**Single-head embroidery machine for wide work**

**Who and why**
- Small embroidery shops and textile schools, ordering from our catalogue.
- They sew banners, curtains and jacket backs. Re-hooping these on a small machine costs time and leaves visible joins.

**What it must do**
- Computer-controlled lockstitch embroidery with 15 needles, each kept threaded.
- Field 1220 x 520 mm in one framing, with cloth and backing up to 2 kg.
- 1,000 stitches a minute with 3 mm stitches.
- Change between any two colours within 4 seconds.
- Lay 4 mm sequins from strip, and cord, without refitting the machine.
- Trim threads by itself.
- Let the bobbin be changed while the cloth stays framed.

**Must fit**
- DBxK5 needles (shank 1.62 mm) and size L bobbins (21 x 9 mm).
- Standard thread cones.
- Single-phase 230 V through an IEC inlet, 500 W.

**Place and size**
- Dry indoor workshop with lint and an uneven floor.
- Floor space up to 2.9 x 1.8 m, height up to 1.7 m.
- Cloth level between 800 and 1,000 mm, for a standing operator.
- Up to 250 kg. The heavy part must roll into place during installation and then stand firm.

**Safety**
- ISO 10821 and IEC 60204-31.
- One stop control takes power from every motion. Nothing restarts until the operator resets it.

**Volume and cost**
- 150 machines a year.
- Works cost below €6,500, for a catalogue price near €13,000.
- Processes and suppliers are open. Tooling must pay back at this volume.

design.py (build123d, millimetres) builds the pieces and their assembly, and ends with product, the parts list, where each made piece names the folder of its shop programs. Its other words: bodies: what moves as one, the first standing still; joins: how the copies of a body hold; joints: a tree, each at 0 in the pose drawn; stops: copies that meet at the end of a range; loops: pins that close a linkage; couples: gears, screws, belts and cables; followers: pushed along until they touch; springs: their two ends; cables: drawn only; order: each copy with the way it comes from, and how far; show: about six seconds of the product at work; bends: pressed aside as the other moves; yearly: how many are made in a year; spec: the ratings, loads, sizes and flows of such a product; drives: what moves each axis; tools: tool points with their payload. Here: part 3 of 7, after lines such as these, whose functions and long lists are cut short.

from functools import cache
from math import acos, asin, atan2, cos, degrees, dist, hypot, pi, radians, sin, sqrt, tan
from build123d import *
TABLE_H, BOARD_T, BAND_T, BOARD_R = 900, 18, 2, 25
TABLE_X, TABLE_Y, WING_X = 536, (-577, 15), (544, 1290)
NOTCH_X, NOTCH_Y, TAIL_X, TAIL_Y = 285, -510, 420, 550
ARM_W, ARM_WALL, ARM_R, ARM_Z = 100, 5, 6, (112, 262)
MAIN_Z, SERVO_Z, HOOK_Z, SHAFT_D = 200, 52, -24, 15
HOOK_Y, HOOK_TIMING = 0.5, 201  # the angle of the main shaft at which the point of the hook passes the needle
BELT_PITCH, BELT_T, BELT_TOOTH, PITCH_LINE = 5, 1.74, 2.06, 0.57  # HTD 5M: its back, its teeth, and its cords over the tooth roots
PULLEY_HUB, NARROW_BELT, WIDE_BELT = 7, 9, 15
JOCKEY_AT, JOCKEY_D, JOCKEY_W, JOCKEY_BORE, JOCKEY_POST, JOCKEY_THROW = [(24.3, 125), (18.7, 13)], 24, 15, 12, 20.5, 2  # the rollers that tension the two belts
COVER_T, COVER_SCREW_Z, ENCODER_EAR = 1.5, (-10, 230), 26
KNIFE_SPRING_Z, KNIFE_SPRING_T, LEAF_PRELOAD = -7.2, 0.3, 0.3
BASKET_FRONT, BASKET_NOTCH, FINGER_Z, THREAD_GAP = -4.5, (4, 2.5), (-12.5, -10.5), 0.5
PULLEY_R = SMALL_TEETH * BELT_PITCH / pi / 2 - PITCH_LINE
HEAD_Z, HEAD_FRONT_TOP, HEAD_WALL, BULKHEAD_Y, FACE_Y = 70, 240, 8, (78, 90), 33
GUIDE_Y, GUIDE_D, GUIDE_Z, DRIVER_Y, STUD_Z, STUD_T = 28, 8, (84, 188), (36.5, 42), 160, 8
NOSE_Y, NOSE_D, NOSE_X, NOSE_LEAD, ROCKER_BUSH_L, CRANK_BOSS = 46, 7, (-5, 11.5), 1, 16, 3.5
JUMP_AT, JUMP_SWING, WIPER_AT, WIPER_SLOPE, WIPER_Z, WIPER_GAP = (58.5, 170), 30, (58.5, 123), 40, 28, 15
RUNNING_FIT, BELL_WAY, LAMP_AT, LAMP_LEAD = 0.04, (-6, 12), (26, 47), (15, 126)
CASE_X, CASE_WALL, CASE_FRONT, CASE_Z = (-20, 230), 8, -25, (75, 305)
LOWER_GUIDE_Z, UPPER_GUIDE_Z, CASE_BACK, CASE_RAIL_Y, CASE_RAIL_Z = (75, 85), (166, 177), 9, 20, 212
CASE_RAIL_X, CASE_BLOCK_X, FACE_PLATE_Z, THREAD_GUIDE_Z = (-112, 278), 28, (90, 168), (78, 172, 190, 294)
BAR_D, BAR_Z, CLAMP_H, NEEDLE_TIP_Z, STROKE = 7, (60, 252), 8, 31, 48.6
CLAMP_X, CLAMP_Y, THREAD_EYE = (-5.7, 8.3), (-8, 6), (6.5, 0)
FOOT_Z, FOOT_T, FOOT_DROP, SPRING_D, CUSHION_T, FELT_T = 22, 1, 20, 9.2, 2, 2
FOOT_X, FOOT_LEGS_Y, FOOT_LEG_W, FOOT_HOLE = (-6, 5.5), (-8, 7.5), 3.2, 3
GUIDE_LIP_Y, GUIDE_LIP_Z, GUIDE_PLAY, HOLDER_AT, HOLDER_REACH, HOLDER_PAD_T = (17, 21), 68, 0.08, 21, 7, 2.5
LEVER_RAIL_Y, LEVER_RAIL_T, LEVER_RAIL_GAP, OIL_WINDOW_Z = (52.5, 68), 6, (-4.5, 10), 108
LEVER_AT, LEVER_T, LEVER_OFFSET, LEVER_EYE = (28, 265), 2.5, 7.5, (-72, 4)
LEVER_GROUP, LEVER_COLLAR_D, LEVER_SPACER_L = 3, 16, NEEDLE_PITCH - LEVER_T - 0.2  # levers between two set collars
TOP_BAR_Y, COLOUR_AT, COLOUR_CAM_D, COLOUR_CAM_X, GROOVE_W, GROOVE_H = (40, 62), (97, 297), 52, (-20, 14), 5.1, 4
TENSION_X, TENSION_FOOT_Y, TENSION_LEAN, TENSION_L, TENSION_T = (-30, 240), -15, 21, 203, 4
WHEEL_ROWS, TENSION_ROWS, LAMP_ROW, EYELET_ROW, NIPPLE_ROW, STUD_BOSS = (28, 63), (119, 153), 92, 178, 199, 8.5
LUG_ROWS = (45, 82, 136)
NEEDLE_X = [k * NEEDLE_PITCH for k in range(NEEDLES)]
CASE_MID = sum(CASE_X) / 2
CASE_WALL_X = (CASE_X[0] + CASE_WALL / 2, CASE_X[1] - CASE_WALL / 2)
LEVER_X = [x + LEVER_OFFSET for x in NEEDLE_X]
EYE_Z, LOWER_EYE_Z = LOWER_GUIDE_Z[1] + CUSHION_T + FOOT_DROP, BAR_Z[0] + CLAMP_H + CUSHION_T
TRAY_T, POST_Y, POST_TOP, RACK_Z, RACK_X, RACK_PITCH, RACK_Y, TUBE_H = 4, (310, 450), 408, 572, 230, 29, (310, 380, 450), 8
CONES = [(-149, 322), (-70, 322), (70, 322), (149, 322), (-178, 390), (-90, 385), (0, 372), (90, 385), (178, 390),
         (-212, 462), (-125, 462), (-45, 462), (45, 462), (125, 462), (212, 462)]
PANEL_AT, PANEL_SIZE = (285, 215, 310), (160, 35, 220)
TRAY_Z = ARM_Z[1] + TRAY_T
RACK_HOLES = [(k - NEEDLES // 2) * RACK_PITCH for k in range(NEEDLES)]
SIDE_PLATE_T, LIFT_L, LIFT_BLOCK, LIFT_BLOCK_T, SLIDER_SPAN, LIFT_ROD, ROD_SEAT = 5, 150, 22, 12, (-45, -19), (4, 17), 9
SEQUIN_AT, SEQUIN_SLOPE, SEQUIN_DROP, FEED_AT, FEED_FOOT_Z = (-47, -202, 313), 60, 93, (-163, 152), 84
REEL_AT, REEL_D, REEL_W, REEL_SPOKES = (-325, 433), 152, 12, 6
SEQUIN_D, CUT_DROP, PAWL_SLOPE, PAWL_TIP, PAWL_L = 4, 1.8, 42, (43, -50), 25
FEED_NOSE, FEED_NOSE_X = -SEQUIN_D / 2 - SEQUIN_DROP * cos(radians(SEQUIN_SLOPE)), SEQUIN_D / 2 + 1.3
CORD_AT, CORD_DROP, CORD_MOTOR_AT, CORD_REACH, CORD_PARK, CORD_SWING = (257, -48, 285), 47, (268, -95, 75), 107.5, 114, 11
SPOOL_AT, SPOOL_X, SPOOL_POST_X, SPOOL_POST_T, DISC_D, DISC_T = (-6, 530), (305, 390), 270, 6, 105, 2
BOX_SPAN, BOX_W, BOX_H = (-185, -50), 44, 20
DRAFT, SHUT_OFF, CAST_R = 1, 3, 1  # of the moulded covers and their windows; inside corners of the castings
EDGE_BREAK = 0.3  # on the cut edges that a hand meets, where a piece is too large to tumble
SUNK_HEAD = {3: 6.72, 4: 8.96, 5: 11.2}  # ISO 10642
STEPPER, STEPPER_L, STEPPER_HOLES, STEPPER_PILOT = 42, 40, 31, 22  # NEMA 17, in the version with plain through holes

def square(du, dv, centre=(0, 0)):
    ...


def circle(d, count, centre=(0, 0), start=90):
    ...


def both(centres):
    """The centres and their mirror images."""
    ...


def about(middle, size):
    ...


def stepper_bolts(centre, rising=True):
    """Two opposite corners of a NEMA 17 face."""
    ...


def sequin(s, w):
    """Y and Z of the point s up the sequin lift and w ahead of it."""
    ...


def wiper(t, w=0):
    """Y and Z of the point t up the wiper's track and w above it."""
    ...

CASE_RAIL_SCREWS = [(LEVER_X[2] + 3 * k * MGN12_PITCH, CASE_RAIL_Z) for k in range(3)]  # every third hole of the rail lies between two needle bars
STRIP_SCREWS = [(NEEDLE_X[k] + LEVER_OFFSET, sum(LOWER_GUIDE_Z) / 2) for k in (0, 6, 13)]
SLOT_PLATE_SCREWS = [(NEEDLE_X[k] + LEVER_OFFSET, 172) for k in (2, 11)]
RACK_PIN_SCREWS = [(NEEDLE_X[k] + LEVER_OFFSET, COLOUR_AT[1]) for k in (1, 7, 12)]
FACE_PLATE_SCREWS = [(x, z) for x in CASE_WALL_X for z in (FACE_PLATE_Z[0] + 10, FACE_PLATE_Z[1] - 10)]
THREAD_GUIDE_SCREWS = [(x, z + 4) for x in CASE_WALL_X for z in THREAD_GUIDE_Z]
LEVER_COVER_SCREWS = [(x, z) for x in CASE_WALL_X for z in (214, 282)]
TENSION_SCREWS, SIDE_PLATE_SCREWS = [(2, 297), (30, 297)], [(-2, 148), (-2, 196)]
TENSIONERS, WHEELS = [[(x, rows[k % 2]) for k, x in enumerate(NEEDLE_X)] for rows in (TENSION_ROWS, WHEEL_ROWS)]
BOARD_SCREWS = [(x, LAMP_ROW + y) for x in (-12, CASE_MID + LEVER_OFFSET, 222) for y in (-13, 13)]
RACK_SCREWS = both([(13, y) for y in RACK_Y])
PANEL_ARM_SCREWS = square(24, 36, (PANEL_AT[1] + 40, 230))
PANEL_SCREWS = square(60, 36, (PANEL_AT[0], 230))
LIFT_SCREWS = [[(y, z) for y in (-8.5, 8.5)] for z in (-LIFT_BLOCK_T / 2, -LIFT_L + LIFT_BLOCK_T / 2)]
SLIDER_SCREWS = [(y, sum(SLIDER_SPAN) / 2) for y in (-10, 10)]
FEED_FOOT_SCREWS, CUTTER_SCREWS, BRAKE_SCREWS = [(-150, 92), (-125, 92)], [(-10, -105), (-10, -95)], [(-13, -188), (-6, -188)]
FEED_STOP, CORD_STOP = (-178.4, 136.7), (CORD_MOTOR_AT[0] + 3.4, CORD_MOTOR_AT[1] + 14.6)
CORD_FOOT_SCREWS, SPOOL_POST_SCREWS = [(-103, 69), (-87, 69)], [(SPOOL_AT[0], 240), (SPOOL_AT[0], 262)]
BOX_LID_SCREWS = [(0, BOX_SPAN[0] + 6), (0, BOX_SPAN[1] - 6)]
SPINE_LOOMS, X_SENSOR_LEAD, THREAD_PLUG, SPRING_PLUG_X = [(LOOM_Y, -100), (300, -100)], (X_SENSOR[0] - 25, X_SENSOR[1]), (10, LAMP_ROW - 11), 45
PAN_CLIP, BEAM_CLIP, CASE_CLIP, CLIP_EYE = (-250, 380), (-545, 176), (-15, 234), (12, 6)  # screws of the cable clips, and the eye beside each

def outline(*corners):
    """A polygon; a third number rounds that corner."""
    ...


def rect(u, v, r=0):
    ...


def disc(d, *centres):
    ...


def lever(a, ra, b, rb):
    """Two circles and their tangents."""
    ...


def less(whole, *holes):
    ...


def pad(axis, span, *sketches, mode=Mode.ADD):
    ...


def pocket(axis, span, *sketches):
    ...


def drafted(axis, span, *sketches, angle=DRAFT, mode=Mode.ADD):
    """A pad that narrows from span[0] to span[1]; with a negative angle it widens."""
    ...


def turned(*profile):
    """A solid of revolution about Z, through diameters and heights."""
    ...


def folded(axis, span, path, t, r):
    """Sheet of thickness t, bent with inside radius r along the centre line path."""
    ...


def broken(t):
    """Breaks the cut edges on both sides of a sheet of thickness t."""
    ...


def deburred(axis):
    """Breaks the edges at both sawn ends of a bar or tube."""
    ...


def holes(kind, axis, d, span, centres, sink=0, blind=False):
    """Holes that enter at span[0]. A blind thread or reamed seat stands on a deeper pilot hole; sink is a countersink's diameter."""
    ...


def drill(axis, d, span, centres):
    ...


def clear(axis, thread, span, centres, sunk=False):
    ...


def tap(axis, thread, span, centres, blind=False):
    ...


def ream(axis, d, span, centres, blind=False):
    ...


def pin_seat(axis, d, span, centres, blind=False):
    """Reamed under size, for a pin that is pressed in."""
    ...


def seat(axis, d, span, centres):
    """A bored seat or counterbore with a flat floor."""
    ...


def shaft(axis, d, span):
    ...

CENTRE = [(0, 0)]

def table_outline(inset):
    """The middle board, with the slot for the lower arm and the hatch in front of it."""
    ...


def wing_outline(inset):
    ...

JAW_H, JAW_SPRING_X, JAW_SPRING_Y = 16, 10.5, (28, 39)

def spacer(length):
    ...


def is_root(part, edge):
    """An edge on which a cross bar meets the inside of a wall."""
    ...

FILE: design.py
def make_needle_case():
    (left, right), (low, top) = CASE_X, CASE_Z
    (under, over), floor = about(LEVER_AT[1], LEVER_RAIL_T + 4), LEVER_RAIL_Y[0] - 2
    notch = [(TOP_BAR_Y[1], under), (floor, under, 2), (floor, over, 2), (TOP_BAR_Y[1], over)]  # way of the lever rail
    side = outline((CASE_FRONT, low), (18, low, 4), (18, HEAD_FRONT_TOP + 3, 3), (TOP_BAR_Y[1], HEAD_FRONT_TOP + 3, 4), *notch, (TOP_BAR_Y[1], top), (CASE_FRONT, top))
    bars = [(x, 0) for x in NEEDLE_X]
    with BuildPart() as part:
        pad("X", (left, left + CASE_WALL), side)
        pad("X", (right - CASE_WALL, right), side)
        pad("X", CASE_X, rect((FOOT_LEGS_Y[0] + FOOT_T / 2 + 0.3, CASE_BACK), LOWER_GUIDE_Z), rect((-8, CASE_BACK), UPPER_GUIDE_Z))
        pad("X", CASE_X, rect((CASE_BACK + 1, CASE_RAIL_Y), about(CASE_RAIL_Z, 16)), rect(TOP_BAR_Y, (top - 14, top)))
        fillet([edge for edge in part.edges() if is_root(part, edge)], CAST_R)
        ream("Z", BAR_D, LOWER_GUIDE_Z, bars)
        ream("Z", BAR_D, UPPER_GUIDE_Z[::-1], bars)
        tap("Y", 3, (TOP_BAR_Y[1], TOP_BAR_Y[1] - 10), RACK_PIN_SCREWS, blind=True)
        clear("Y", 4, (CASE_RAIL_Y, CASE_BACK + 1), CASE_RAIL_SCREWS)
        tap("Y", 3, (CASE_BACK, CASE_BACK - 8), STRIP_SCREWS + SLOT_PLATE_SCREWS, blind=True)
        tap("X", 4, (left, left + CASE_WALL), [CASE_CLIP])
        tap("Y", 3, (CASE_FRONT, CASE_FRONT + 8), FACE_PLATE_SCREWS + THREAD_GUIDE_SCREWS + LEVER_COVER_SCREWS, blind=True)
        tap("Z", 3, (HEAD_FRONT_TOP + 3, LEVER_AT[1]), [(CASE_WALL_X[0], LEVER_AT[0])])
        for span in ((left, left + CASE_WALL), (right, right - CASE_WALL)):
            ream("X", GUIDE_D, span, [LEVER_AT])
            tap("X", 5, span, SIDE_PLATE_SCREWS)
            tap("X", 4, span, TENSION_SCREWS)
    return part.part


def make_stud_guide():
    """Its slots keep the bars from turning. Its apron is the thread holder: the wiper draws the cut end through the long slot, where two pads keep it."""
    span, x = (CASE_BACK, CASE_BACK + 2), (CASE_X[0] + CASE_WALL + 2, CASE_X[1] - CASE_WALL - 2)
    y, low = CASE_BACK + 1, LOWER_GUIDE_Z[0]
    knee = (HOLDER_AT * cos(radians(WIPER_SLOPE)) - y) / sin(radians(WIPER_SLOPE))
    with BuildPart() as part:
        folded("X", CASE_X, [(y, UPPER_GUIDE_Z[1]), wiper(HOLDER_AT, knee), wiper(HOLDER_AT, -HOLDER_REACH)], 2, 2)
        pocket("Y", span, rect((CASE_X[0] - 5, x[0]), (low - 2, 200), 1), rect((x[1], CASE_X[1] + 5), (low - 2, 200), 1), rect(x, (57, low - 5), 3))
        pocket("Y", span, *[rect(about(x, 6.5), (102, UPPER_GUIDE_Z[0] + 1), 1) for x in NEEDLE_X])
        pocket("X", (-6, NEEDLE_X[-1] + 8), outline(*[wiper(HOLDER_AT + t, w) for t, w in ((-2, -2.5), (2, -2.5), (2, 3.6), (-2, 3.6))]))
        clear("Y", 3, span, STRIP_SCREWS + SLOT_PLATE_SCREWS)
    return part.part


def make_guide_strip():
    """Its lip runs in the lower guide."""
    (front, back), (low, top), y = GUIDE_LIP_Y, LOWER_GUIDE_Z, CASE_BACK + 2
    with BuildPart() as part:
        pad("X", (CASE_X[0] + CASE_WALL + 2, CASE_X[1] - CASE_WALL - 2), outline((y, low), (front, low), (front, GUIDE_LIP_Z), (back, GUIDE_LIP_Z), (back, top), (y, top)))
        clear("Y", 3, (back, y), STRIP_SCREWS, sunk=True)
    return part.part


def make_oil_felt():
    """It keeps the oil that runs down the needle bars."""
    with BuildPart() as part:
        pad("Z", (-FELT_T, 0), rect((-10, NEEDLE_X[-1] + 10), (-6, 8), 1))
        drill("Z", BAR_D, (0, -FELT_T), BARS)
    return part.part


def make_needle_bar():
    low, top = BAR_Z
    with BuildPart() as part:
        shaft("Z", BAR_D - RUNNING_FIT, BAR_Z)
        drill("Z", 1.7, (low, low + 9), CENTRE)  # shank of a DBxK5 needle
        drill("Y", 3.1, about(0, BAR_D), [(0, low + CLAMP_H / 2)])
        tap("Z", 4, (top, top - 9), CENTRE, blind=True)
    return part.part


def make_needle_clamp():
    """Its eye takes the thread down beside the foot."""
    with BuildPart() as part:
        pad("Z", (0, CLAMP_H), rect(CLAMP_X, CLAMP_Y))
        ream("Z", BAR_D, (CLAMP_H, 0), CENTRE)
        for end in (0, CLAMP_H):
            holes("drill", "Z", 1.5, (end, CLAMP_H / 2), [THREAD_EYE], sink=2.5)
        tap("Y", 3, (CLAMP_Y[0], 0), [(0, CLAMP_H / 2)])
    return part.part


def make_bar_stud():
    with BuildPart() as part:
        pad("Z", about(0, STUD_T), outline((-5.5, -9, 1), (5.5, -9, 1), (5.5, 6, 1), (3, 6, 1.5), (3, 17, 1), (-3, 17, 1), (-3, 6, 1.5), (-5.5, 6, 1)))
        ream("Z", BAR_D, about(0, STUD_T)[::-1], CENTRE)
        tap("Y", 4, (-9, 0), CENTRE)
    return part.part


def foot_strip(reach):
    """Two eyes, reamed in line, ride on the bar: the upper under the spring, the lower on the clamp's cushion. Between them the strip lies along
    the guide of the case, which keeps it from turning. Its leg stands behind the needle and aside, and lets the wiper pass."""
    upper, lower, sole = [z + FOOT_T / 2 for z in (EYE_Z, LOWER_EYE_Z, FOOT_Z)]
    (front, back), leg = FOOT_LEGS_Y, FOOT_X[0] + FOOT_LEG_W
    folded("X", FOOT_X, [(6, upper), (front, upper), (front, lower), (back, lower), (back, sole), (reach, sole)], FOOT_T, 1.5 * FOOT_T)
    pocket("Y", (back - 2.3, back + 1), outline((leg, FOOT_Z - 1), (leg, 44), (FOOT_X[1] + 1, 60), (FOOT_X[1] + 1, FOOT_Z - 1)))
    holes("ream", "Z", BAR_D + 0.1, (EYE_Z + FOOT_T, LOWER_EYE_Z), CENTRE)


def make_presser_foot():
    r, leg = FOOT_HOLE / 2 + 1.3, FOOT_X[0] + FOOT_LEG_W
    with BuildPart() as part:
        foot_strip(-r - 1)
        sole = outline((FOOT_X[0], 10), (FOOT_X[0], 1.5, 3), (-2, -r, 2.5), (r, -r, r - 0.1), (r, r, r - 0.1), (leg, r, 1), (leg, 10))
        pocket("Z", (FOOT_Z - 1, FOOT_Z + 2), less(rect((-8, 8), (-6, FOOT_LEGS_Y[1] - 2.2)), sole))
        holes("drill", "Z", FOOT_HOLE, (FOOT_Z, FOOT_Z + FOOT_T), CENTRE, sink=FOOT_HOLE + 0.6)
    return part.part


def make_open_foot():
    """For needles 1 and 15: its sole ends behind the needle, so that sequin and cord come to it from the front."""
    with BuildPart() as part:
        foot_strip(SEQUIN_D / 2 + 0.4)
    return part.part


RETURN_SPRING = dict(wire=0.6, outer=SPRING_D, active_coils=28, free_length=120, fitted_length=BAR_Z[1] - UPPER_GUIDE_Z[1])
PRESSER_SPRING = dict(wire=0.7, outer=11.2, active_coils=17, free_length=84, fitted_length=STUD_Z - STUD_T / 2 - EYE_Z - FOOT_T)
JAW_SPRING = dict(wire=0.35, outer=4.6, active_coils=10, free_length=18, fitted_length=JAW_SPRING_Y[1] - JAW_SPRING_Y[0])


def coil(wire, outer, fitted_length, **_):
    pad("Z", (0, fitted_length), less(disc(outer), disc(outer - 2 * wire)))


def make_return_spring():
    with BuildPart() as part:
        coil(**RETURN_SPRING)
    return part.part


def make_presser_spring():
    with BuildPart() as part:
        coil(**PRESSER_SPRING)
    return part.part


def make_jaw_spring():
    with BuildPart() as part:
        coil(**JAW_SPRING)
    return part.part


def make_take_up_lever():
    """Its hardened fork takes the bell crank's nose, or the lever rail while it is idle."""
    span, (y, z) = about(0, LEVER_T), LEVER_EYE
    with BuildPart() as part:
        pad("X", span, disc(20), outline((0, -4.5), (-45, 4, 40), (y, z - 2.5), (y, z + 2.5), (-45, 9, 45), (0, 4.5)), disc(8, LEVER_EYE))
        pad("X", span, less(rect((0, 33), (-7, 7), 1), lever((16, 0), NOSE_D / 2 + 0.1, (40, 0), NOSE_D / 2 + 0.1)))
        ream("X", GUIDE_D, span, CENTRE)
        holes("drill", "X", 2.5, span, [LEVER_EYE], sink=3.3)
    return part.part


def make_lever_shaft():
    with BuildPart() as part:
        shaft("X", GUIDE_D - RUNNING_FIT, CASE_X)
    return part.part


def make_lever_spacer():
    with BuildPart() as part:
        spacer(LEVER_SPACER_L)
    return part.part


def make_lever_collar():
    """Set on the shaft after every third lever, it keeps the end play of the row from adding up."""
    with BuildPart() as part:
        turned((LEVER_COLLAR_D - 2 * EDGE_BREAK, 0), (LEVER_COLLAR_D, EDGE_BREAK), (LEVER_COLLAR_D, LEVER_SPACER_L - EDGE_BREAK), (LEVER_COLLAR_D - 2 * EDGE_BREAK, LEVER_SPACER_L))
        ream("Z", GUIDE_D, (0, LEVER_SPACER_L), CENTRE)
        tap("Y", 3, (LEVER_COLLAR_D / 2, 0), [(0, LEVER_SPACER_L / 2)])
    return part.part


def make_left_end_spacer():
    with BuildPart() as part:
        spacer(LEVER_OFFSET - LEVER_T / 2 - CASE_X[0] - CASE_WALL - 0.1)
    return part.part


def make_right_end_spacer():
    with BuildPart() as part:
        spacer(CASE_X[1] - CASE_WALL - NEEDLE_X[-1] - LEVER_OFFSET - LEVER_T / 2 - 0.1)
    return part.part


def make_face_plate():
    span = (CASE_FRONT - 1.5, CASE_FRONT)
    with BuildPart() as part:
        pad("Y", span, rect(CASE_X, FACE_PLATE_Z, 2))
        pocket("Y", span, *[rect(about(x, 6), about(OIL_WINDOW_Z, 6), 1) for x in NEEDLE_X])  # the bars are oiled through them
        broken(span[1] - span[0])
        clear("Y", 3, span, FACE_PLATE_SCREWS)
    return part.part


def make_thread_guide():
    with BuildPart() as part:
        folded("X", CASE_X, [(CASE_FRONT - 0.5, 0), (CASE_FRONT - 0.5, 10.5), (CASE_FRONT - 11, 10.5)], 1, 1)
        broken(1)
        clear("Y", 3, (CASE_FRONT - 1, CASE_FRONT), [(x, 4) for x in CASE_WALL_X])
        drill("Z", 3, (11, 10), [(x, CASE_FRONT - 7) for x in LEVER_X])
    return part.part


COVER_Z, COVER_WALL = (206, 290), 2


def cover_profile(inset):
    y, (low, top) = CASE_FRONT, COVER_Z
    return outline((y, low + inset), (y - 13 + inset, low + 0.3 + inset, 4 - inset), (y - 22 + inset, low + 20 + inset / 4, 12 - inset), (y - 22 + inset, 258 - inset / 2, 6 - inset),
                   (y - 11 + inset, 266 - inset / 2, 5 + inset), (y - 9 + inset, top - 0.2 - inset, 5 - inset), (y, top - inset))


def cover_hollows():
    """The room inside the fins."""
    with BuildPart(mode=Mode.PRIVATE) as part:
        drafted("Y", (CASE_FRONT, CASE_FRONT - 24), *[rect(about(x, 6.5), COVER_Z) for x in NEEDLE_X[1:]], rect((-10, 3.25), COVER_Z))
        pad("X", CASE_X, cover_profile(COVER_WALL), mode=Mode.INTERSECT)
        flanks = [face for face in part.faces() if abs(face.normal_at().X) > 0.9]
        fillet([edge for face in flanks for edge in face.edges() if edge.center().Y < CASE_FRONT - 0.1], COVER_WALL / 2)
    return part.part


def cover_grooves():
    """The threads' ways below the slots."""
    with BuildPart(mode=Mode.PRIVATE) as part:
        drafted("Y", (CASE_FRONT - 3, CASE_FRONT - 24), *[rect(about(x, 4), (COVER_Z[0] - 1, 226)) for x in LEVER_X], angle=-DRAFT)
        fillet(part.edges().filter_by(Axis.Z).group_by(Axis.Y)[-1], COVER_WALL / 2)
    return part.part


def make_lever_cover():
    y, (low, top), slots = CASE_FRONT, COVER_Z, LEVER_X
    with BuildPart() as part:
        drafted("Y", (y, y - 24), rect((CASE_X[0] + CASE_WALL, CASE_X[1] - CASE_WALL - 3.5), (low - 1, top + 1)))
        pad("X", CASE_X, cover_profile(0), mode=Mode.INTERSECT)
        drafted("Y", (y, y - 3), rect(CASE_X, COVER_Z))
        roots = part.edges().filter_by_position(Axis.Y, y - 3.01, y - 2.99).filter_by_position(Axis.X, CASE_X[0] + 1, CASE_X[1] - 1)
        fillet([edge for edge in roots if abs(edge.tangent_at().Z) > 0.99], COVER_WALL / 2)
        drafted("Y", (y, y - 24), *[rect(about(x, 5), (224, top + 5)) for x in slots], angle=-DRAFT, mode=Mode.SUBTRACT)
        add([cover_grooves(), cover_hollows()], mode=Mode.SUBTRACT)
        clear("Y", 3, (y - 3, y), LEVER_COVER_SCREWS)
    return part.part


def tension(y, z):
    """Y and Z, in the tension base's own frame, of a point given from the foot of its face."""
    lean = radians(TENSION_LEAN)
    return (y * sin(lean) + z * cos(lean), z * sin(lean) - y * cos(lean))


TENSION_DEPTH, BOARD_Z, BOARD_SIZE = 34, -11, (246, 36, 1.6)
BRACKET_T, BRACKET_TOP = 6, -TENSION_T - 0.5  # the brackets stand on four pads, clear of the rounded corners inside
BRACKET_X, NIPPLES = (CASE_X[0] - BRACKET_T / 2, CASE_X[1] + BRACKET_T / 2), [(x, 4.5) for x in NEEDLE_X]
TENSION_FACE_SCREWS, BACK_SCREWS = [[(x, y) for x in BRACKET_X for y in rows] for rows in ((22, 135), (72, TENSION_L - 22))]


def tension_rim():
    """The back edge of the side walls, from the foot of the face to the top."""
    reach = TOP_BAR_Y[1] - TENSION_FOOT_Y
    return [(0, 0), tension(reach, 0), tension(reach, 12), (58, -TENSION_DEPTH), (TENSION_L + 5, -TENSION_DEPTH)]


def tension_hollow():
    with BuildPart(mode=Mode.PRIVATE) as part:
        drafted("Z", (-TENSION_T, -80), rect((TENSION_X[0] + 3, TENSION_X[1] - 3), (-20, TENSION_L - 3), 2.5), angle=-DRAFT)
        fillet(part.faces().sort_by(Axis.Z)[-1].edges(), 1.5)
    return part.part


def make_tension_base():
    """Its face lies on z = 0, with y running up the face."""
    with BuildPart() as part:
        drafted("Z", (0, -75), rect(TENSION_X, (-15, TENSION_L), 5), angle=-DRAFT)
        fillet(part.faces().sort_by(Axis.Z)[-1].edges(), 3)
        pad("X", (TENSION_X[0] - 5, TENSION_X[1] + 5), outline(*tension_rim(), (TENSION_L + 5, 1), (0, 1)), mode=Mode.INTERSECT)
        add(tension_hollow(), mode=Mode.SUBTRACT)
        drafted("Z", (-TENSION_T, BRACKET_TOP), *[rect(about(x, BRACKET_T + 4), about(y, 10), 1) for x, y in TENSION_FACE_SCREWS])
        drafted("Z", (-TENSION_T, BOARD_Z), disc(5.6, *BOARD_SCREWS))
        drafted("Z", (-TENSION_T, -STUD_BOSS), disc(8, *TENSIONERS, *WHEELS))
        drafted("Z", (0, 8), rect((-15, 225), (NIPPLE_ROW - 2.6, NIPPLE_ROW), 1), *[rect(about(x, 7), about(EYELET_ROW, 2.4), 1) for x in NEEDLE_X])
        drafted("Z", (0, 2.5), *[rect(about(x, 7), about(y, 2.4), 1) for x in NEEDLE_X[1::2] for y in LUG_ROWS])  # they keep the threads off the face
        drill("Y", 4, (NIPPLE_ROW, NIPPLE_ROW - 3), NIPPLES)
        drill("Y", 2.5, (NIPPLE_ROW, EYELET_ROW - 2), NIPPLES)
        drill("Z", 3.3, (0, -STUD_BOSS), TENSIONERS + WHEELS)
        drill("Z", 4.8, (0, -TENSION_T), [(x, LAMP_ROW) for x in NEEDLE_X])
        clear("Z", 3, (0, BRACKET_TOP), TENSION_FACE_SCREWS)
        drill("Z", 1.7, (BOARD_Z, -TENSION_T), BOARD_SCREWS)
    return part.part


def make_tension_bracket():
    """It stands on a wall of the needle case and carries the tension base and its back."""
    foot = [tension(y - TENSION_FOOT_Y, z) + (3,) for y, z in ((40, 2), (40, -15), (-8, -15))]
    with BuildPart() as part:
        pad("X", about(0, BRACKET_T), outline((2, BRACKET_TOP, 1), (TENSION_L - 6, BRACKET_TOP, 2), (TENSION_L - 6, -TENSION_DEPTH, 2), (58, -TENSION_DEPTH, 10), *foot))
        clear("X", 4, about(0, BRACKET_T), [tension(y - TENSION_FOOT_Y, z - CASE_Z[1]) for y, z in TENSION_SCREWS])
        tap("Z", 3, (BRACKET_TOP, BRACKET_TOP - 8), [(0, y) for _, y in TENSION_FACE_SCREWS[:2]], blind=True)
        tap("Z", 3, (-TENSION_DEPTH, 8 - TENSION_DEPTH), [(0, y) for _, y in BACK_SCREWS[:2]], blind=True)
    return part.part


def make_tension_back():
    span = (-TENSION_DEPTH - 1, -TENSION_DEPTH)
    with BuildPart() as part:
        pad("Z", span, rect(TENSION_X, (62, TENSION_L - 6), 3))
        broken(span[1] - span[0])
        clear("Z", 3, span, BACK_SCREWS)
        drill("Z", 10, span, [THREAD_PLUG])
    return part.part


def make_thread_board():
    with BuildPart() as part:
        pad("Z", (0, BOARD_SIZE[2]), rect(about(CASE_MID, BOARD_SIZE[0]), about(0, BOARD_SIZE[1]), 2))
        drill("Z", 3.2, (BOARD_SIZE[2], 0), [(x, y - LAMP_ROW) for x, y in BOARD_SCREWS])
    return part.part


# ================================================================ Thread stand and panel
def make_cone_tray():
    through = (ARM_Z[1], TRAY_Z)
    with BuildPart() as part:
        pad("Z", through, outline((-192, 285, 6), (192, 285, 6), (252, 500, 6), (-252, 500, 6)))
        broken(TRAY_T)
        clear("Z", 4, through, CONES, sunk=True)
        clear("Z", 6, through, [(0, y) for y in POST_Y])
    return part.part


def make_cone_pin():
    with BuildPart() as part:
        pad("Z", (0, 80), disc(8))
        tap("Z", 4, (0, 10), CENTRE, blind=True)
    return part.part


def make_rack_post():
    length = POST_TOP - TRAY_Z
    with BuildPart() as part:
        pad("Z", (0, length), disc(16))
        drill("Z", 10.1, (length, length - 40), CENTRE)
        tap("Z", 6, (0, 13), CENTRE, blind=True)
        clear("X", 4, (8, 0), [(0, length - 7)])
    return part.part


def make_rack_collar():
    """Its screw passes through the post and clamps the rod."""
    with BuildPart() as part:
        turned((22, -14), (23, -13.5), (23, 1), (21, 2))
        seat("Z", 16.1, (-14, 0), CENTRE)
        drill("Z", 10.2, (0, 2), CENTRE)
        tap("X", 4, (11.5, 0), [(0, -7)])
    return part.part


def make_rack_rod():
    with BuildPart() as part:
        pad("Z", (POST_TOP - 38, RACK_Z - 6), disc(10))
        tap("Z", 5, (RACK_Z - 6, RACK_Z - 18), CENTRE, blind=True)
    return part.part


def make_rack_spine():
    through = (RACK_Z, RACK_Z - 6)
    with BuildPart() as part:
        pad("Y", (RACK_Y[0] - 9, RACK_Y[-1] + 12), rect(about(0, 40), through[::-1]))
        clear("Z", 5, through, [(0, y) for y in POST_Y], sunk=True)
        tap("Z", 4, through, RACK_SCREWS)
    return part.part


def make_rack_bar():
    with BuildPart() as part:
        pad("X", about(0, 2 * RACK_X), outline((-12, 0), (8, 0), (8, 3), (-8, 3), (-8, 30), (-12, 30)))
        deburred("X")
        for side in (0, 3):  # the threads' eyes are countersunk on both sides
            holes("drill", "Z", 3.2, (side, 1.5), [(x, 0) for x in RACK_HOLES], sink=3.2 + 2 * EDGE_BREAK)
        clear("Z", 4, (0, 3), both([(RACK_SCREWS[-1][0], 0)]))
        tap("Y", 4, (-12, -8), [(x, 22) for x in RACK_HOLES])
        drill("Y", 3.1, (-12, -8), [(x, TUBE_H) for x in RACK_HOLES])  # seats of the thread tubes
        drill("Y", 4, (-12, -8), both([(RACK_X - 9, 11)]))
    return part.part


def make_panel_arm():
    x, y = ARM_W / 2, PANEL_AT[1]
    with BuildPart() as part:
        folded("Z", about(230, 56), [(x + 2.5, y + 62), (x + 2.5, y + 2.5), (PANEL_AT[0] + 42, y + 2.5)], 5, 5)
        clear("X", 5, (x + 5, x), PANEL_ARM_SCREWS)
        clear("Y", 4, (y + 5, y), PANEL_SCREWS)
    return part.part


# ================================================================ Sequin feeder and cording device
LIFT_RODS, LIFT_ROD_L = [(LIFT_ROD[0], side * LIFT_ROD[1]) for side in (-1, 1)], LIFT_L - 2 * (LIFT_BLOCK_T - ROD_SEAT)
NUT_SCREWS = both([(8, 0)])
CARRIER_X = (15, 19)


def make_lift_block():
    """Two of these face each other and hold the rods between them."""
    with BuildPart() as part:
        pad("Z", (-LIFT_BLOCK_T, 0), rect(about(0, 2 * LIFT_BLOCK), about(0, 46), 2))
        seat("Z", STEPPER_PILOT + 0.1, (0, -2.5), CENTRE)
        drill("Z", 9, (-2.5, -LIFT_BLOCK_T), CENTRE)
        pin_seat("Z", 6, (-LIFT_BLOCK_T, ROD_SEAT - LIFT_BLOCK_T), LIFT_RODS, blind=True)
        tap("Z", 3, (0, -LIFT_BLOCK_T), stepper_bolts((0, 0)))
        for side in (-1, 1):
            tap("X", 4, (side * LIFT_BLOCK, side * (LIFT_BLOCK - 9)), LIFT_SCREWS[0], blind=True)
    return part.part


def make_lift_slider():
    low, top = SLIDER_SPAN
    with BuildPart() as part:
        pad("Z", SLIDER_SPAN, rect(about(0, 2 * CARRIER_X[0]), about(0, 48), 2))
        drill("Z", 10.5, (top, low), CENTRE)
        ream("Z", 6.1, (top, low), LIFT_RODS)
        tap("Z", 3, (top, top - 9), NUT_SCREWS, blind=True)
        tap("X", 4, (CARRIER_X[0], CARRIER_X[0] - 10), SLIDER_SCREWS, blind=True)
    return part.part


def make_sequin_plate():
    span = (CASE_X[0], CASE_X[0] - SIDE_PLATE_T)
    with BuildPart() as part:
        pad("X", span, outline((12, 138, 4), (12, 206, 4), (-112, 206, 12), sequin(14, -23) + (6,), sequin(30, 23) + (6,), sequin(-LIFT_L - 3, 23) + (4,), (-100, 165, 20), (-30, 138, 10)))
        pad("X", span, lever(sequin(5, 8), 12, REEL_AT, 11))
        broken(SIDE_PLATE_T)
        clear("X", 5, span, SIDE_PLATE_SCREWS + [REEL_AT])
        clear("X", 4, span, [sequin(z, -y) for pair in LIFT_SCREWS for y, z in pair], sunk=True)
    return part.part


def make_feed_carrier():
    span = [SEQUIN_AT[0] + x for x in CARRIER_X[::-1]]
    with BuildPart() as part:
        pad("X", span, outline(sequin(SLIDER_SPAN[1], -20) + (3,), sequin(SLIDER_SPAN[1], 42) + (8,), sequin(-115, 45) + (10,), (-192, 168, 8), (-186, 125, 10), (-165, FEED_FOOT_Z, 3),
                               (-112, FEED_FOOT_Z, 3), (-112, 105, 5), sequin(-185, 25) + (5,), sequin(SLIDER_SPAN[0], 25) + (1.5,), sequin(SLIDER_SPAN[0], -20) + (3,)))
        clear("X", 4, span, [sequin(z, -y) for y, z in SLIDER_SCREWS], sunk=True)
        clear("X", 4, span, FEED_FOOT_SCREWS)
        drill("X", STEPPER_PILOT + 0.5, span, [FEED_AT])
        tap("X", 3, span[::-1], FEED_BOLTS)
        pin_seat("X", 4, span, [FEED_STOP])
    return part.part


FEED_BOLTS = circle(STEPPER_HOLES * sqrt(2), 2, FEED_AT, 135 - SEQUIN_SLOPE)


def make_feed_foot():
    """A change part, for one size of sequin. The strip runs along the channel; lowered, the nose ends at the neck behind the sequin under needle 1."""
    low, left = FEED_FOOT_Z, SEQUIN_AT[0] + CARRIER_X[1]
    with BuildPart() as part:
        pad("Z", (low, low + 6), outline((left, -168, 2), (-17, -192, 2), (7, -192, 2), (7, -78, 2), (FEED_NOSE_X, -66, 6), (FEED_NOSE_X, FEED_NOSE), (-FEED_NOSE_X, FEED_NOSE), (-FEED_NOSE_X, -66, 6), (left, -100, 5)))
        pad("Z", (low + 6, low + 15), rect((left, left + 12), (-162, -113), 1))
        pocket("Z", (low + 3.2, low + 7), rect(about(0, 60), (-89, FEED_NOSE + 1)))
        pocket("Z", (low + 2, low + 7), rect(about(0, SEQUIN_D + 0.4), (-195, FEED_NOSE + 1)))
        tap("X", 4, (left, left + 12), FEED_FOOT_SCREWS)
        tap("Z", 3, (low + 6, low), CUTTER_SCREWS + BRAKE_SCREWS)
    return part.part

def make_sequin_cutter():
    """The needle clamp strikes it down, past the nose of the foot, when the needle is through the sequin. Its horn always lies on the nose and leads the slanted edge in."""
    t, x, floor = 0.5, FEED_NOSE_X, FEED_FOOT_Z + 2
    struck = BAR_Z[0] - STROKE + 0.15 + CUT_DROP + SEQUIN_DROP * sin(radians(SEQUIN_SLOPE))
    root, top, blade, channel = FEED_FOOT_Z + 6 + t / 2, round(struck - t / 2, 1), FEED_NOSE + 0.15 + t / 2, SEQUIN_D / 2 + 0.2
    with BuildPart() as part:
        folded("X", (-14, x), [(-110, root), (-87, root), (-64, top), (blade, top), (blade, floor - 0.8)], t, 2)
        pocket("Z", (root - 6, top + 1), outline((-15, -85), (-x, -72), (-x, -40), (-15, -40)))
        pocket("Y", about(blade, 2), outline((channel, floor - 2), (channel, floor + 0.5), (-x - 1, floor + 1.2), (-x - 1, floor - 2)))
        clear("Z", 3, about(root, t), CUTTER_SCREWS)
    return part.part


def make_strip_brake():
    """It holds the strip while the pawl slides back."""
    t = 0.3
    root, low = FEED_FOOT_Z + 6 + t / 2, FEED_FOOT_Z + 2 + t / 2 - LEAF_PRELOAD
    with BuildPart() as part:
        folded("X", (-16.5, 1.4), [(-192, root), (-183, root), (-173.5, low), (-170.5, low + 1)], t, 1.5)
        pocket("Z", (low - 1, root + 1), rect((-20, -1.4), (-184.5, -160), 0.5))
        clear("Z", 3, about(root, t), BRAKE_SCREWS)
    return part.part


def make_feed_lever():
    """Its x runs along the wire pawl, and its z from the motor toward the strip."""
    tip, line = PAWL_TIP
    with BuildPart() as part:
        pad("Z", (23, 26), lever((0, 0), 7, (18.5, line), 4.5))
        pad("Z", (0, 23), disc(14))
        ream("Z", 5, (0, 26), CENTRE)
        tap("X", 3, (-7, 0), [(0, 8)])
        drill("X", 0.85, (23, tip - PAWL_L), [(line, 24.5)])
    return part.part


def make_reel_spindle():
    boss = -REEL_W / 2 - 0.2 - CASE_X[0]
    end = boss + REEL_W + 0.4
    with BuildPart() as part:
        turned((21, 0), (22, 0.5), (22, boss - 0.5), (21, boss), (10, boss), (10, end - 0.5), (9, end))
        tap("Z", 5, (0, end), CENTRE)
    return part.part


def make_reel_flange():
    r = REEL_D / 2
    window = outline((24, -5, 2), (r - 13, -25, 4), (r - 8, 0, 60), (r - 13, 25, 4), (24, 5, 2))
    with BuildPart() as part:
        pad("Z", (0, 2), less(disc(REEL_D), *[Rot(Z=360 * k / REEL_SPOKES) * window for k in range(REEL_SPOKES)]))
        drill("Z", 10.4, (2, 0), CENTRE)
    return part.part


def make_cord_plate():
    span, (_, y, z) = (CASE_X[1], CASE_X[1] + SIDE_PLATE_T), CORD_AT
    with BuildPart() as part:
        pad("X", span, outline((12, z - LIFT_L - 2, 4), (12, 276, 4), (y + 23, 276, 3), (y + 23, z + 2, 3), (y - 23, z + 2, 4), (y - 23, z - LIFT_L - 2, 4)))
        clear("X", 5, span, SIDE_PLATE_SCREWS)
        clear("X", 4, span, [(y - u, z + v) for pair in LIFT_SCREWS for u, v in pair], sunk=True)
        tap("X", 4, span[::-1], SPOOL_POST_SCREWS)
    return part.part


def make_cord_carrier():
    x, y, z = CORD_AT
    span, (low, top) = [x - u for u in CARRIER_X[::-1]], [z + v for v in SLIDER_SPAN]
    with BuildPart() as part:
        pad("X", span, outline((y + 20, top, 3), (y - 42, top, 8), (y - 45, 130, 10), (-112, 85, 6), (-112, 62, 3), (y - 25, 62, 3), (y - 25, low, 1.5), (y + 20, low, 3)))
        clear("X", 4, span, [(y - u, z + v) for u, v in SLIDER_SCREWS], sunk=True)
        clear("X", 4, span, CORD_FOOT_SCREWS)
    return part.part


def make_cord_foot():
    (x, y, z), left = CORD_MOTOR_AT, CORD_AT[0] - CARRIER_X[0]
    with BuildPart() as part:
        pad("Z", (z - 12, z), rect((left, x + 21), about(y, STEPPER), 2))
        seat("Z", STEPPER_PILOT + 0.1, (z, z - 2.5), [(x, y)])
        drill("Z", 7, (z - 2.5, z - 12), [(x, y)])
        tap("Z", 3, (z, z - 12), stepper_bolts((x, y)))
        tap("X", 4, (left, left + 9), CORD_FOOT_SCREWS, blind=True)
        pin_seat("Z", 4, (z - 12, z), [CORD_STOP])
    return part.part


def make_cord_guide():
    """It is parked beside needle 15; lowered, it swings the cord in front of that needle, 3.5 to either side."""
    with BuildPart() as part:
        pad("Z", (0, 3), lever((0, 0), 7, (CORD_REACH, 0), 2.5))
        pad("Z", (3, 10), disc(14))
        ream("Z", 5, (10, 0), CENTRE)
        holes("drill", "Z", 2.5, (3, 0), [(CORD_REACH, 0)], sink=3.3)
        tap("X", 3, (-7, 0), [(0, 6)])
    return part.part


def make_spool_post():
    x, (y, z) = CASE_X[1] + SIDE_PLATE_T + SPOOL_POST_T / 2, SPOOL_AT
    with BuildPart() as part:
        folded("Y", about(y, 28), [(x, 230), (x, 282), (SPOOL_POST_X, 330), (SPOOL_POST_X, z + 15)], SPOOL_POST_T, SPOOL_POST_T)
        broken(SPOOL_POST_T)
        clear("X", 4, about(x, SPOOL_POST_T), SPOOL_POST_SCREWS)
        clear("X", 8, about(SPOOL_POST_X, SPOOL_POST_T), [SPOOL_AT])
    return part.part


def make_spool_disc():
    with BuildPart() as part:
        pad("Z", (0, DISC_T), disc(DISC_D))
        drill("Z", 8.4, (DISC_T, 0), CENTRE)
    return part.part


def make_driver_box():
    floor, top = -LIFT_BLOCK - 3, -LIFT_BLOCK - BOX_H
    with BuildPart() as part:
        pad("X", (top, -LIFT_BLOCK), rect(about(0, BOX_W), BOX_SPAN, 4))
        pocket("X", (top, floor), less(rect(about(0, BOX_W - 4), (BOX_SPAN[0] + 2, BOX_SPAN[1] - 2), 2), *[lever(centre, 4, (0, end), 4) for centre, end in zip(BOX_LID_SCREWS, BOX_SPAN)]))
        pad("X", (floor - 3, floor), disc(6, *BOX_BOARD_SCREWS))
        clear("X", 4, (floor, -LIFT_BLOCK), LIFT_SCREWS[1])
        drill("X", 2.4, (top, top + 10), BOX_LID_SCREWS)
        drill("X", 1.7, (floor - 3, -LIFT_BLOCK), BOX_BOARD_SCREWS)
        for end, inward in zip(BOX_SPAN, (2, -2)):
            drill("Z", 9, (end, end + inward), [(top + 8, side * 12) for side in (-1, 1)])  # cables
    return part.part


BOX_BOARD_SPAN, BOX_BOARD_W = (-137, -62), 38
BOX_BOARD_SCREWS = [(-15, BOX_BOARD_SPAN[0] + 4), (15, BOX_BOARD_SPAN[1] - 4)]


def make_driver_box_lid():
    span = (-LIFT_BLOCK - BOX_H - 2, -LIFT_BLOCK - BOX_H)
    with BuildPart() as part:
        pad("X", span, rect(about(0, BOX_W), BOX_SPAN, 4))
        clear("X", 3, span, BOX_LID_SCREWS)
        drill("X", 5, span, [(-12, BOX_BOARD_SPAN[1] - 5)])  # lamp
        pocket("X", span, *[lever((-10, z), 1.2, (10, z), 1.2) for z in range(-128, -75, 10)])
    return part.part


def make_attachment_board():
    with BuildPart() as part:
        pad("Z", (0, 1.6), rect(BOX_BOARD_SPAN, about(0, BOX_BOARD_W), 1))
        drill("Z", 3.2, (1.6, 0), [(z, y) for y, z in BOX_BOARD_SCREWS])
    return part.part


# ================================================================ Bought parts
@cache
def standard(name):
    """A catalogue screw, nut or pin, such as "ISO4762 M4x12"."""
    kind, size = name.split()
    d, length = ([float(n) for n in size.lstrip("M").split("x")] + [0])[:2]
    key = {2: 1.5, 3: 2.5, 4: 3, 5: 4, 6: 5, 8: 6}.get(d, 2)
    with BuildPart() as part:
        if kind == "ISO4762":
            head = {2: 3.8, 3: 5.5, 4: 7, 5: 8.5, 6: 10, 8: 13}[d]
            turned((d, -length), (d, 0), (head, 0), (head, d))
            pocket("Z", (d / 2, d), hexagon(key))
        elif kind == "ISO7380":
            turned((d, -length), (d, 0), (1.9 * d, 0), (1.9 * d, 0.1 * d), (1.6 * d, 0.33 * d), (0.8 * d, 0.55 * d))
            pocket("Z", (0.2 * d, d), hexagon(0.6 * d))
        elif kind == "ISO10642":
            turned((d, -length), (d, (d - SUNK_HEAD[d]) / 2), (SUNK_HEAD[d], 0))
            pocket("Z", (-0.4 * d, 0), hexagon(0.6 * d))
        elif kind == "TAPPING":
            turned((0.6, -length), (d, 0.8 * d - length), (d, 0), (1.9 * d, 0), (1.9 * d, 0.48 * d), (1.25 * d, 0.83 * d))
        elif kind in ("ISO4026", "ROD"):
            turned((d, -length), (d, 0))
        elif kind == "ISO4027":
            turned((d / 10, -length), (d, 0.45 * d - length), (d, 0))
        elif kind == "ISO2338":
            turned((0.85 * d, 0), (d, 0.08 * d), (d, length - 0.08 * d), (0.85 * d, length))
        elif kind == "ISO4032":
            across, height = {6: (10, 5.2), 8: (13, 6.8), 12: (18, 10.8)}[d]
            pad("Z", (0, height), less(hexagon(across), disc(d)))
        elif kind == "ISO4035":
            pad("Z", (0, 4), less(hexagon(13), disc(d)))
        elif kind == "CLINCH":
            turned((4.2, -0.9), (4.2, 0), (6.3, 0), (6.3, 1.5))
            drill("Z", d, (-0.9, 1.5), CENTRE)
        elif kind == "GLAND":
            turned((d, -8), (d, 0), (15.2, 3.5), (15.2, 5.5), (21.2, 5.5), (21.2, 19), (15.2, 25))
            pad("Z", (0, 3.5), hexagon(19))
            drill("Z", 10.2, (-8, 25), CENTRE)
    return part.part


def hexagon(across):
    with BuildSketch(mode=Mode.PRIVATE) as sketch:
        RegularPolygon(across / 2, 6, major_radius=False)
    return sketch.sketch


@cache
def revolved(*profile):
    with BuildPart() as part:
        turned(*profile)
    return part.part


@cache
def ring(bore, outside, length):
    with BuildPart() as part:
        pad("Z", (0, length), less(disc(outside), disc(bore)))
    return part.part


@cache
def outer_ring(bore, outside, width):
    """With its shields, which stand back from the faces."""
    with BuildPart() as part:
        pad("Z", (0, width), less(disc(outside), disc(outside - 4.5)))
        pad("Z", (0.3, width - 0.3), less(disc(outside - 4.5), disc(bore)))
    return part.part


@cache
def grommet(bore, hole, wall):
    """Its barb lies below z = 0, and its flange on top of the wall."""
    with BuildPart() as part:
        turned((hole - 0.6, -2), (hole + 1.4, -0.4), (hole + 1.4, 0), (hole, 0), (hole, wall), (hole + 4, wall), (hole + 3, wall + 1.5))
        drill("Z", bore, (-2, wall + 1.5), CENTRE)
    return part.part


def cushion():
    with BuildPart() as part:
        Torus(4.5, 1)
    return part.part


def flanged_screw():
    return revolved((4, -6), (4, 0), (9.4, 0), (9.4, 0.8), (7, 0.8), (3.5, 2.2))


def castor():
    with BuildPart() as part:
        pad("Z", (-12, 0), disc(44))
        pad("Z", (0, 12), disc(12))
        pad("X", about(0, 28), outline((-18, -12), (18, -12), (24, -56, 4), (6, -56, 4)))
        pad("X", about(0, 20), disc(54, (15, -48)))
    return part.part


def table_band():
    with BuildPart() as part:
        pad("Z", (-BOARD_T, 0), less(table_outline(0), table_outline(BAND_T), rect(about(0, 2 * WING_X[0]), (TABLE_Y[1] - 10, TAIL_Y))))
    return part.part


def wing_band():
    with BuildPart() as part:
        pad("Z", (-BOARD_T, 0), less(wing_outline(0), wing_outline(BAND_T)))
    return part.part


@cache
def motor_case(size, length, pilot, shaft, hole_square, hole_d, hole_depth):
    """Its face lies on z = 0 and its body below."""
    half, cut = size / 2, size * 0.07
    corners = [(i * a, j * b) for i, j, pairs in ((1, 1, 1), (-1, 1, -1), (-1, -1, 1), (1, -1, -1)) for a, b in ((half, half - cut), (half - cut, half))[::pairs]]
    with BuildPart() as part:
        pad("Z", (-length, 0), outline(*corners))
        if size == 60:
            pad("Z", (-length, 0), disc(80), mode=Mode.INTERSECT)
        if hole_depth < length:
            pocket("Z", (-length, -hole_depth), disc(2.2 * hole_d, *square(hole_square, hole_square)), *[rect(about(u * 1.2, hole_square * 0.2), about(v * 1.2, hole_square * 0.2)) for u, v in square(hole_square, hole_square)])
        pad("Z", (0, 2), disc(pilot))
        drill("Z", hole_d, (0, -hole_depth), square(hole_square, hole_square))
        drill("Z", shaft + 0.1, (2, -length), CENTRE)
        seat("Z", size * 0.6 + 0.6, (-length * 0.2, -length * 0.8), CENTRE)
    return part.part


def key_width(shaft):
    return 5 if shaft > 12 else 3  # DIN 6885


@cache
def motor_rotor(size, length, shaft, reach, tail=0, flat=False, key=None):
    with BuildPart() as part:
        turned((shaft, -length - tail), (shaft, 0.1 - length * 0.8), (size * 0.6, 0.1 - length * 0.8), (size * 0.6, -0.1 - length * 0.2), (shaft, -0.1 - length * 0.2), (shaft, reach))
        if flat:
            pocket("Z", (reach - 12, reach), rect((2, 4), (-4, 4)))
        if key is not None:
            pad("Z", (reach - 22, reach - 2), Rot(Z=key) * rect((0, shaft / 2 + 0.4 * key_width(shaft)), about(0, key_width(shaft))))
    return part.part


def stepper_case(shaft=5):
    return motor_case(STEPPER, STEPPER_L, STEPPER_PILOT, shaft, STEPPER_HOLES, 3.2, STEPPER_L)


def stepper_rotor(reach=24, tail=0, flat=False, shaft=5):
    return motor_rotor(STEPPER, STEPPER_L, shaft, reach, tail, flat)


def lift_nut():
    with BuildPart() as part:
        turned((10.2, -11), (10.2, 0), (22, 0), (22, 3.5))
        drill("Z", 8.1, (3.5, -11), CENTRE)
        clear("Z", 3, (3.5, 0), NUT_SCREWS)
    return part.part


def pulley_radius(teeth):
    return teeth * BELT_PITCH / pi / 2 - PITCH_LINE


@cache
def pulley(teeth, bore, width, tracks=1, hub=PULLEY_HUB, pinned=False, keyed=False):
    """The hub stands on z = 0; a set screw or pin enters it from +X. With a short hub it is an idler."""
    r = pulley_radius(teeth)
    with BuildPart() as part:
        pad("Z", (0, hub), disc(24 if hub == PULLEY_HUB else 14))
        pad("Z", (hub, hub + 1 + tracks * (width + 3)), less(disc(2 * r), disc(3, *circle(2 * r - 1.2, teeth))))
        for k in range(tracks + 1):
            pad("Z", about(hub + 0.5 + k * (width + 3), 1), disc(2 * r + 5))
        drill("Z", bore, (0, hub + 1 + tracks * (width + 3)), CENTRE)
        if keyed:
            pocket("Z", (0, 50), rect((-bore / 2 - 0.46 * key_width(bore), 0), about(0, key_width(bore))))
        if pinned:
            drill("X", 3, (12, -12), [(0, hub / 2)])
        elif hub == PULLEY_HUB:
            tap("X", 4, (12, 0), [(0, hub / 2)])
    return part.part


@cache
def belt(a, teeth_a, b, teeth_b, width):
    """The belt's back, about z = 0; its teeth are left off"""
    ra, rb = pulley_radius(teeth_a), pulley_radius(teeth_b)
    with BuildPart() as part:
        pad("Z", about(0, width), less(lever(a, ra + BELT_T, b, rb + BELT_T), lever(a, ra, b, rb)))
    return part.part


def loop_round(wheels):
    """The area inside a line that runs anticlockwise round these centres and radii; a wheel with a negative radius presses on it from outside."""
    ways = [atan2(b[1] - a[1], b[0] - a[0]) + asin((ra - rb) / dist(a, b)) for (a, ra), (b, rb) in zip(wheels, wheels[1:] + wheels[:1])]
    arcs = []
    for ((u, v), r), come, go in zip(wheels, ways[-1:] + ways, ways):
        wrap = (go - come) % (2 * pi) - 2 * pi * (r < 0)
        arcs.append([(u + r * sin(come + wrap * share), v - r * cos(come + wrap * share)) for share in (0, 0.5, 1)])
    with BuildSketch(mode=Mode.PRIVATE) as sketch:
        with BuildLine():
            for arc, after in zip(arcs, arcs[1:] + arcs[:1]):
                ThreePointArc(*arc)
                Line(arc[-1], after[0])
        make_face()
    return sketch.sketch


def column_belt(low_z, jockey, high_z, high_teeth):
    """The belt's back, bent in by its tension roller; its teeth are left off"""
    wheels = [((0, low_z), PULLEY_R), (jockey, -JOCKEY_D / 2 - BELT_T), ((0, high_z), pulley_radius(high_teeth))]
    with BuildPart() as part:
        pad("Z", about(0, NARROW_BELT), less(loop_round([(centre, r + BELT_T) for centre, r in wheels]), loop_round(wheels)))
    return part.part


def rail_section(width, height, play=0):
    x, waist = width / 2 + play, width / 2 - 1.2 + play
    half = [(x, -play), (x, height - 5), (waist, height - 4), (waist, height - 3), (x, height - 2), (x, height + play)]
    return outline(*half, *[(-u, v) for u, v in half[::-1]])


@cache
def rail(width, height, span, screws, thread, grip):
    """A profile rail along Y, standing on z = 0; only the holes in use are drawn"""
    with BuildPart() as part:
        pad("Y", span, rail_section(width, height))
        if grip:
            clear("Z", thread, (height, 0), [(0, y) for y in screws])
            seat("Z", thread * 1.5 + 1.5, (height, grip), [(0, y) for y in screws])
        else:
            tap("Z", thread, (0, height), [(0, y) for y in screws])
    return part.part


@cache
def rail_block(width, height, size, hole_pattern, thread):
    across, length, top = size
    with BuildPart() as part:
        pad("Y", about(0, length), less(rect(about(0, across), (4 if top > 13 else 3, top)), rail_section(width, height, 0.03)))
        tap("Z", thread, (top, top - thread - 1.5), square(*hole_pattern))
    return part.part


@cache
def unit(width, length, height):
    """An enclosed supply or drive with two ears and cooling slots."""
    with BuildPart() as part:
        pad("Z", (0, 2), rect(about(0, 24), about(0, length + 28), 3))
        pad("Z", (0, height), rect(about(0, width), about(0, length), 2))
        pocket("Z", (height - 2, height), *[rect(about(0, width * 0.6), about(k * length / 9, 4)) for k in range(-3, 4)])
        clear("Z", 4, (2, 0), [(0, side * (length / 2 + 7)) for side in (-1, 1)])
    return part.part


def mains_inlet():
    with BuildPart() as part:
        pad("Z", (0, 3), rect(about(0, 56), about(0, 50), 3))
        pad("Z", (-30, 0), rect(about(0, 47), about(0, 27), 2))
        pocket("Z", (-14, 3), rect((-21, 3), about(0, 17), 3))
        pad("Z", (3, 7), rect((9, 20), about(0, 18), 1))
        clear("Z", 3, (3, 0), [(0, -20), (0, 20)])
    return part.part


def mains_plug():
    with BuildPart() as part:
        pad("Z", (-14, 3), rect(about(0, 24.04), about(0, 17.04), 3))
        drafted("Z", (3, 35), rect(about(0, 28), about(0, 21), 5), angle=4)
        turned((13, 35), (10, 52))
        drill("Z", 7.4, (52, -14), CENTRE)
    return part.part


def encoder_case():
    with BuildPart() as part:
        pad("Z", (0, 20), disc(42))
        pad("Z", (0, 2), lever((-ENCODER_EAR, 0), 5, (ENCODER_EAR, 0), 5))
        drill("Z", 24.1, (20, 0), CENTRE)
        clear("Z", 3, (2, 0), both([(ENCODER_EAR, 0)]))
    return part.part


@cache
def hub(bore, *profile, screw_z):
    """A knob or hub with a set screw from +X."""
    with BuildPart() as part:
        turned(*profile)
        drill("Z", bore, (profile[0][1], profile[-1][1]), CENTRE)
        tap("X", 4, (max(d for d, _ in profile) / 2, 0), [(0, screw_z)])
    return part.part


HOOK_SCREW_TURNS = (0, 120, 240)


def rotary_hook():
    """The point lies on z = 0, just behind the needle; +X is up while the needle is at its top."""
    with BuildPart() as part:
        turned((33, 0), (33, 14), (28, 18), (18, 18), (18, 28.4), (12, 28.4), (12, 29.4))
        seat("Z", 28.1, (0, 14), CENTRE)
        pocket("Z", (8.45, 10.05), disc(30.1))  # raceway
        drill("Z", 8, (29.4, 16), CENTRE)
        pocket("Z", (0, 7), Rot(Z=-2 * HOOK_TIMING) * outline((10, 0), (14.05, 0), (17, -10), (20, 16), (8, 12)))
        with Locations(*[radial(Rot(Z=turn), 9, 23.5) for turn in HOOK_SCREW_TURNS]):
            Cylinder(2, 9, align=(Align.CENTER, Align.CENTER, Align.MAX), mode=Mode.SUBTRACT)
    return part.part


def bobbin_case():
    """The hook's basket with its size L bobbin case; -Y is up. At its top lie the needle's hole and the notch for the position finger."""
    front, (width, depth) = BASKET_FRONT - HOOK_Y, BASKET_NOTCH
    with BuildPart() as part:
        turned((25, front, 2), (28, front + 2, 2), (28, 8.5), (30, 8.5), (30, 10), (28, 10), (28, 13.9))
        pocket("Z", (front, front + depth), rect(about(0, width), (-15, HOOK_Z - FINGER_Z[0] + THREAD_GAP)))
        pocket("Z", (front, front + 2), disc(14))
        drill("Y", 2.4, (-15, -5), [(0, -HOOK_Y)])
    return part.part


def needle():
    with BuildPart() as part:
        turned((0.2, 0), (0.8, 3), (0.8, 21), (1.62, 24), (1.62, BAR_Z[0] + 9 - NEEDLE_TIP_Z))
        pocket("Y", (-1, 1), lever((0, 3.3), 0.15, (0, 4), 0.15))
    return part.part


def tube_nipple():
    with BuildPart() as part:
        turned((3.95, -3), (3.95, 0), (7, 0), (7, 12), (6, 14))
        drill("Z", 1.6, (14, -3), CENTRE)
        seat("Z", 3.1, (14, 5), CENTRE)
    return part.part
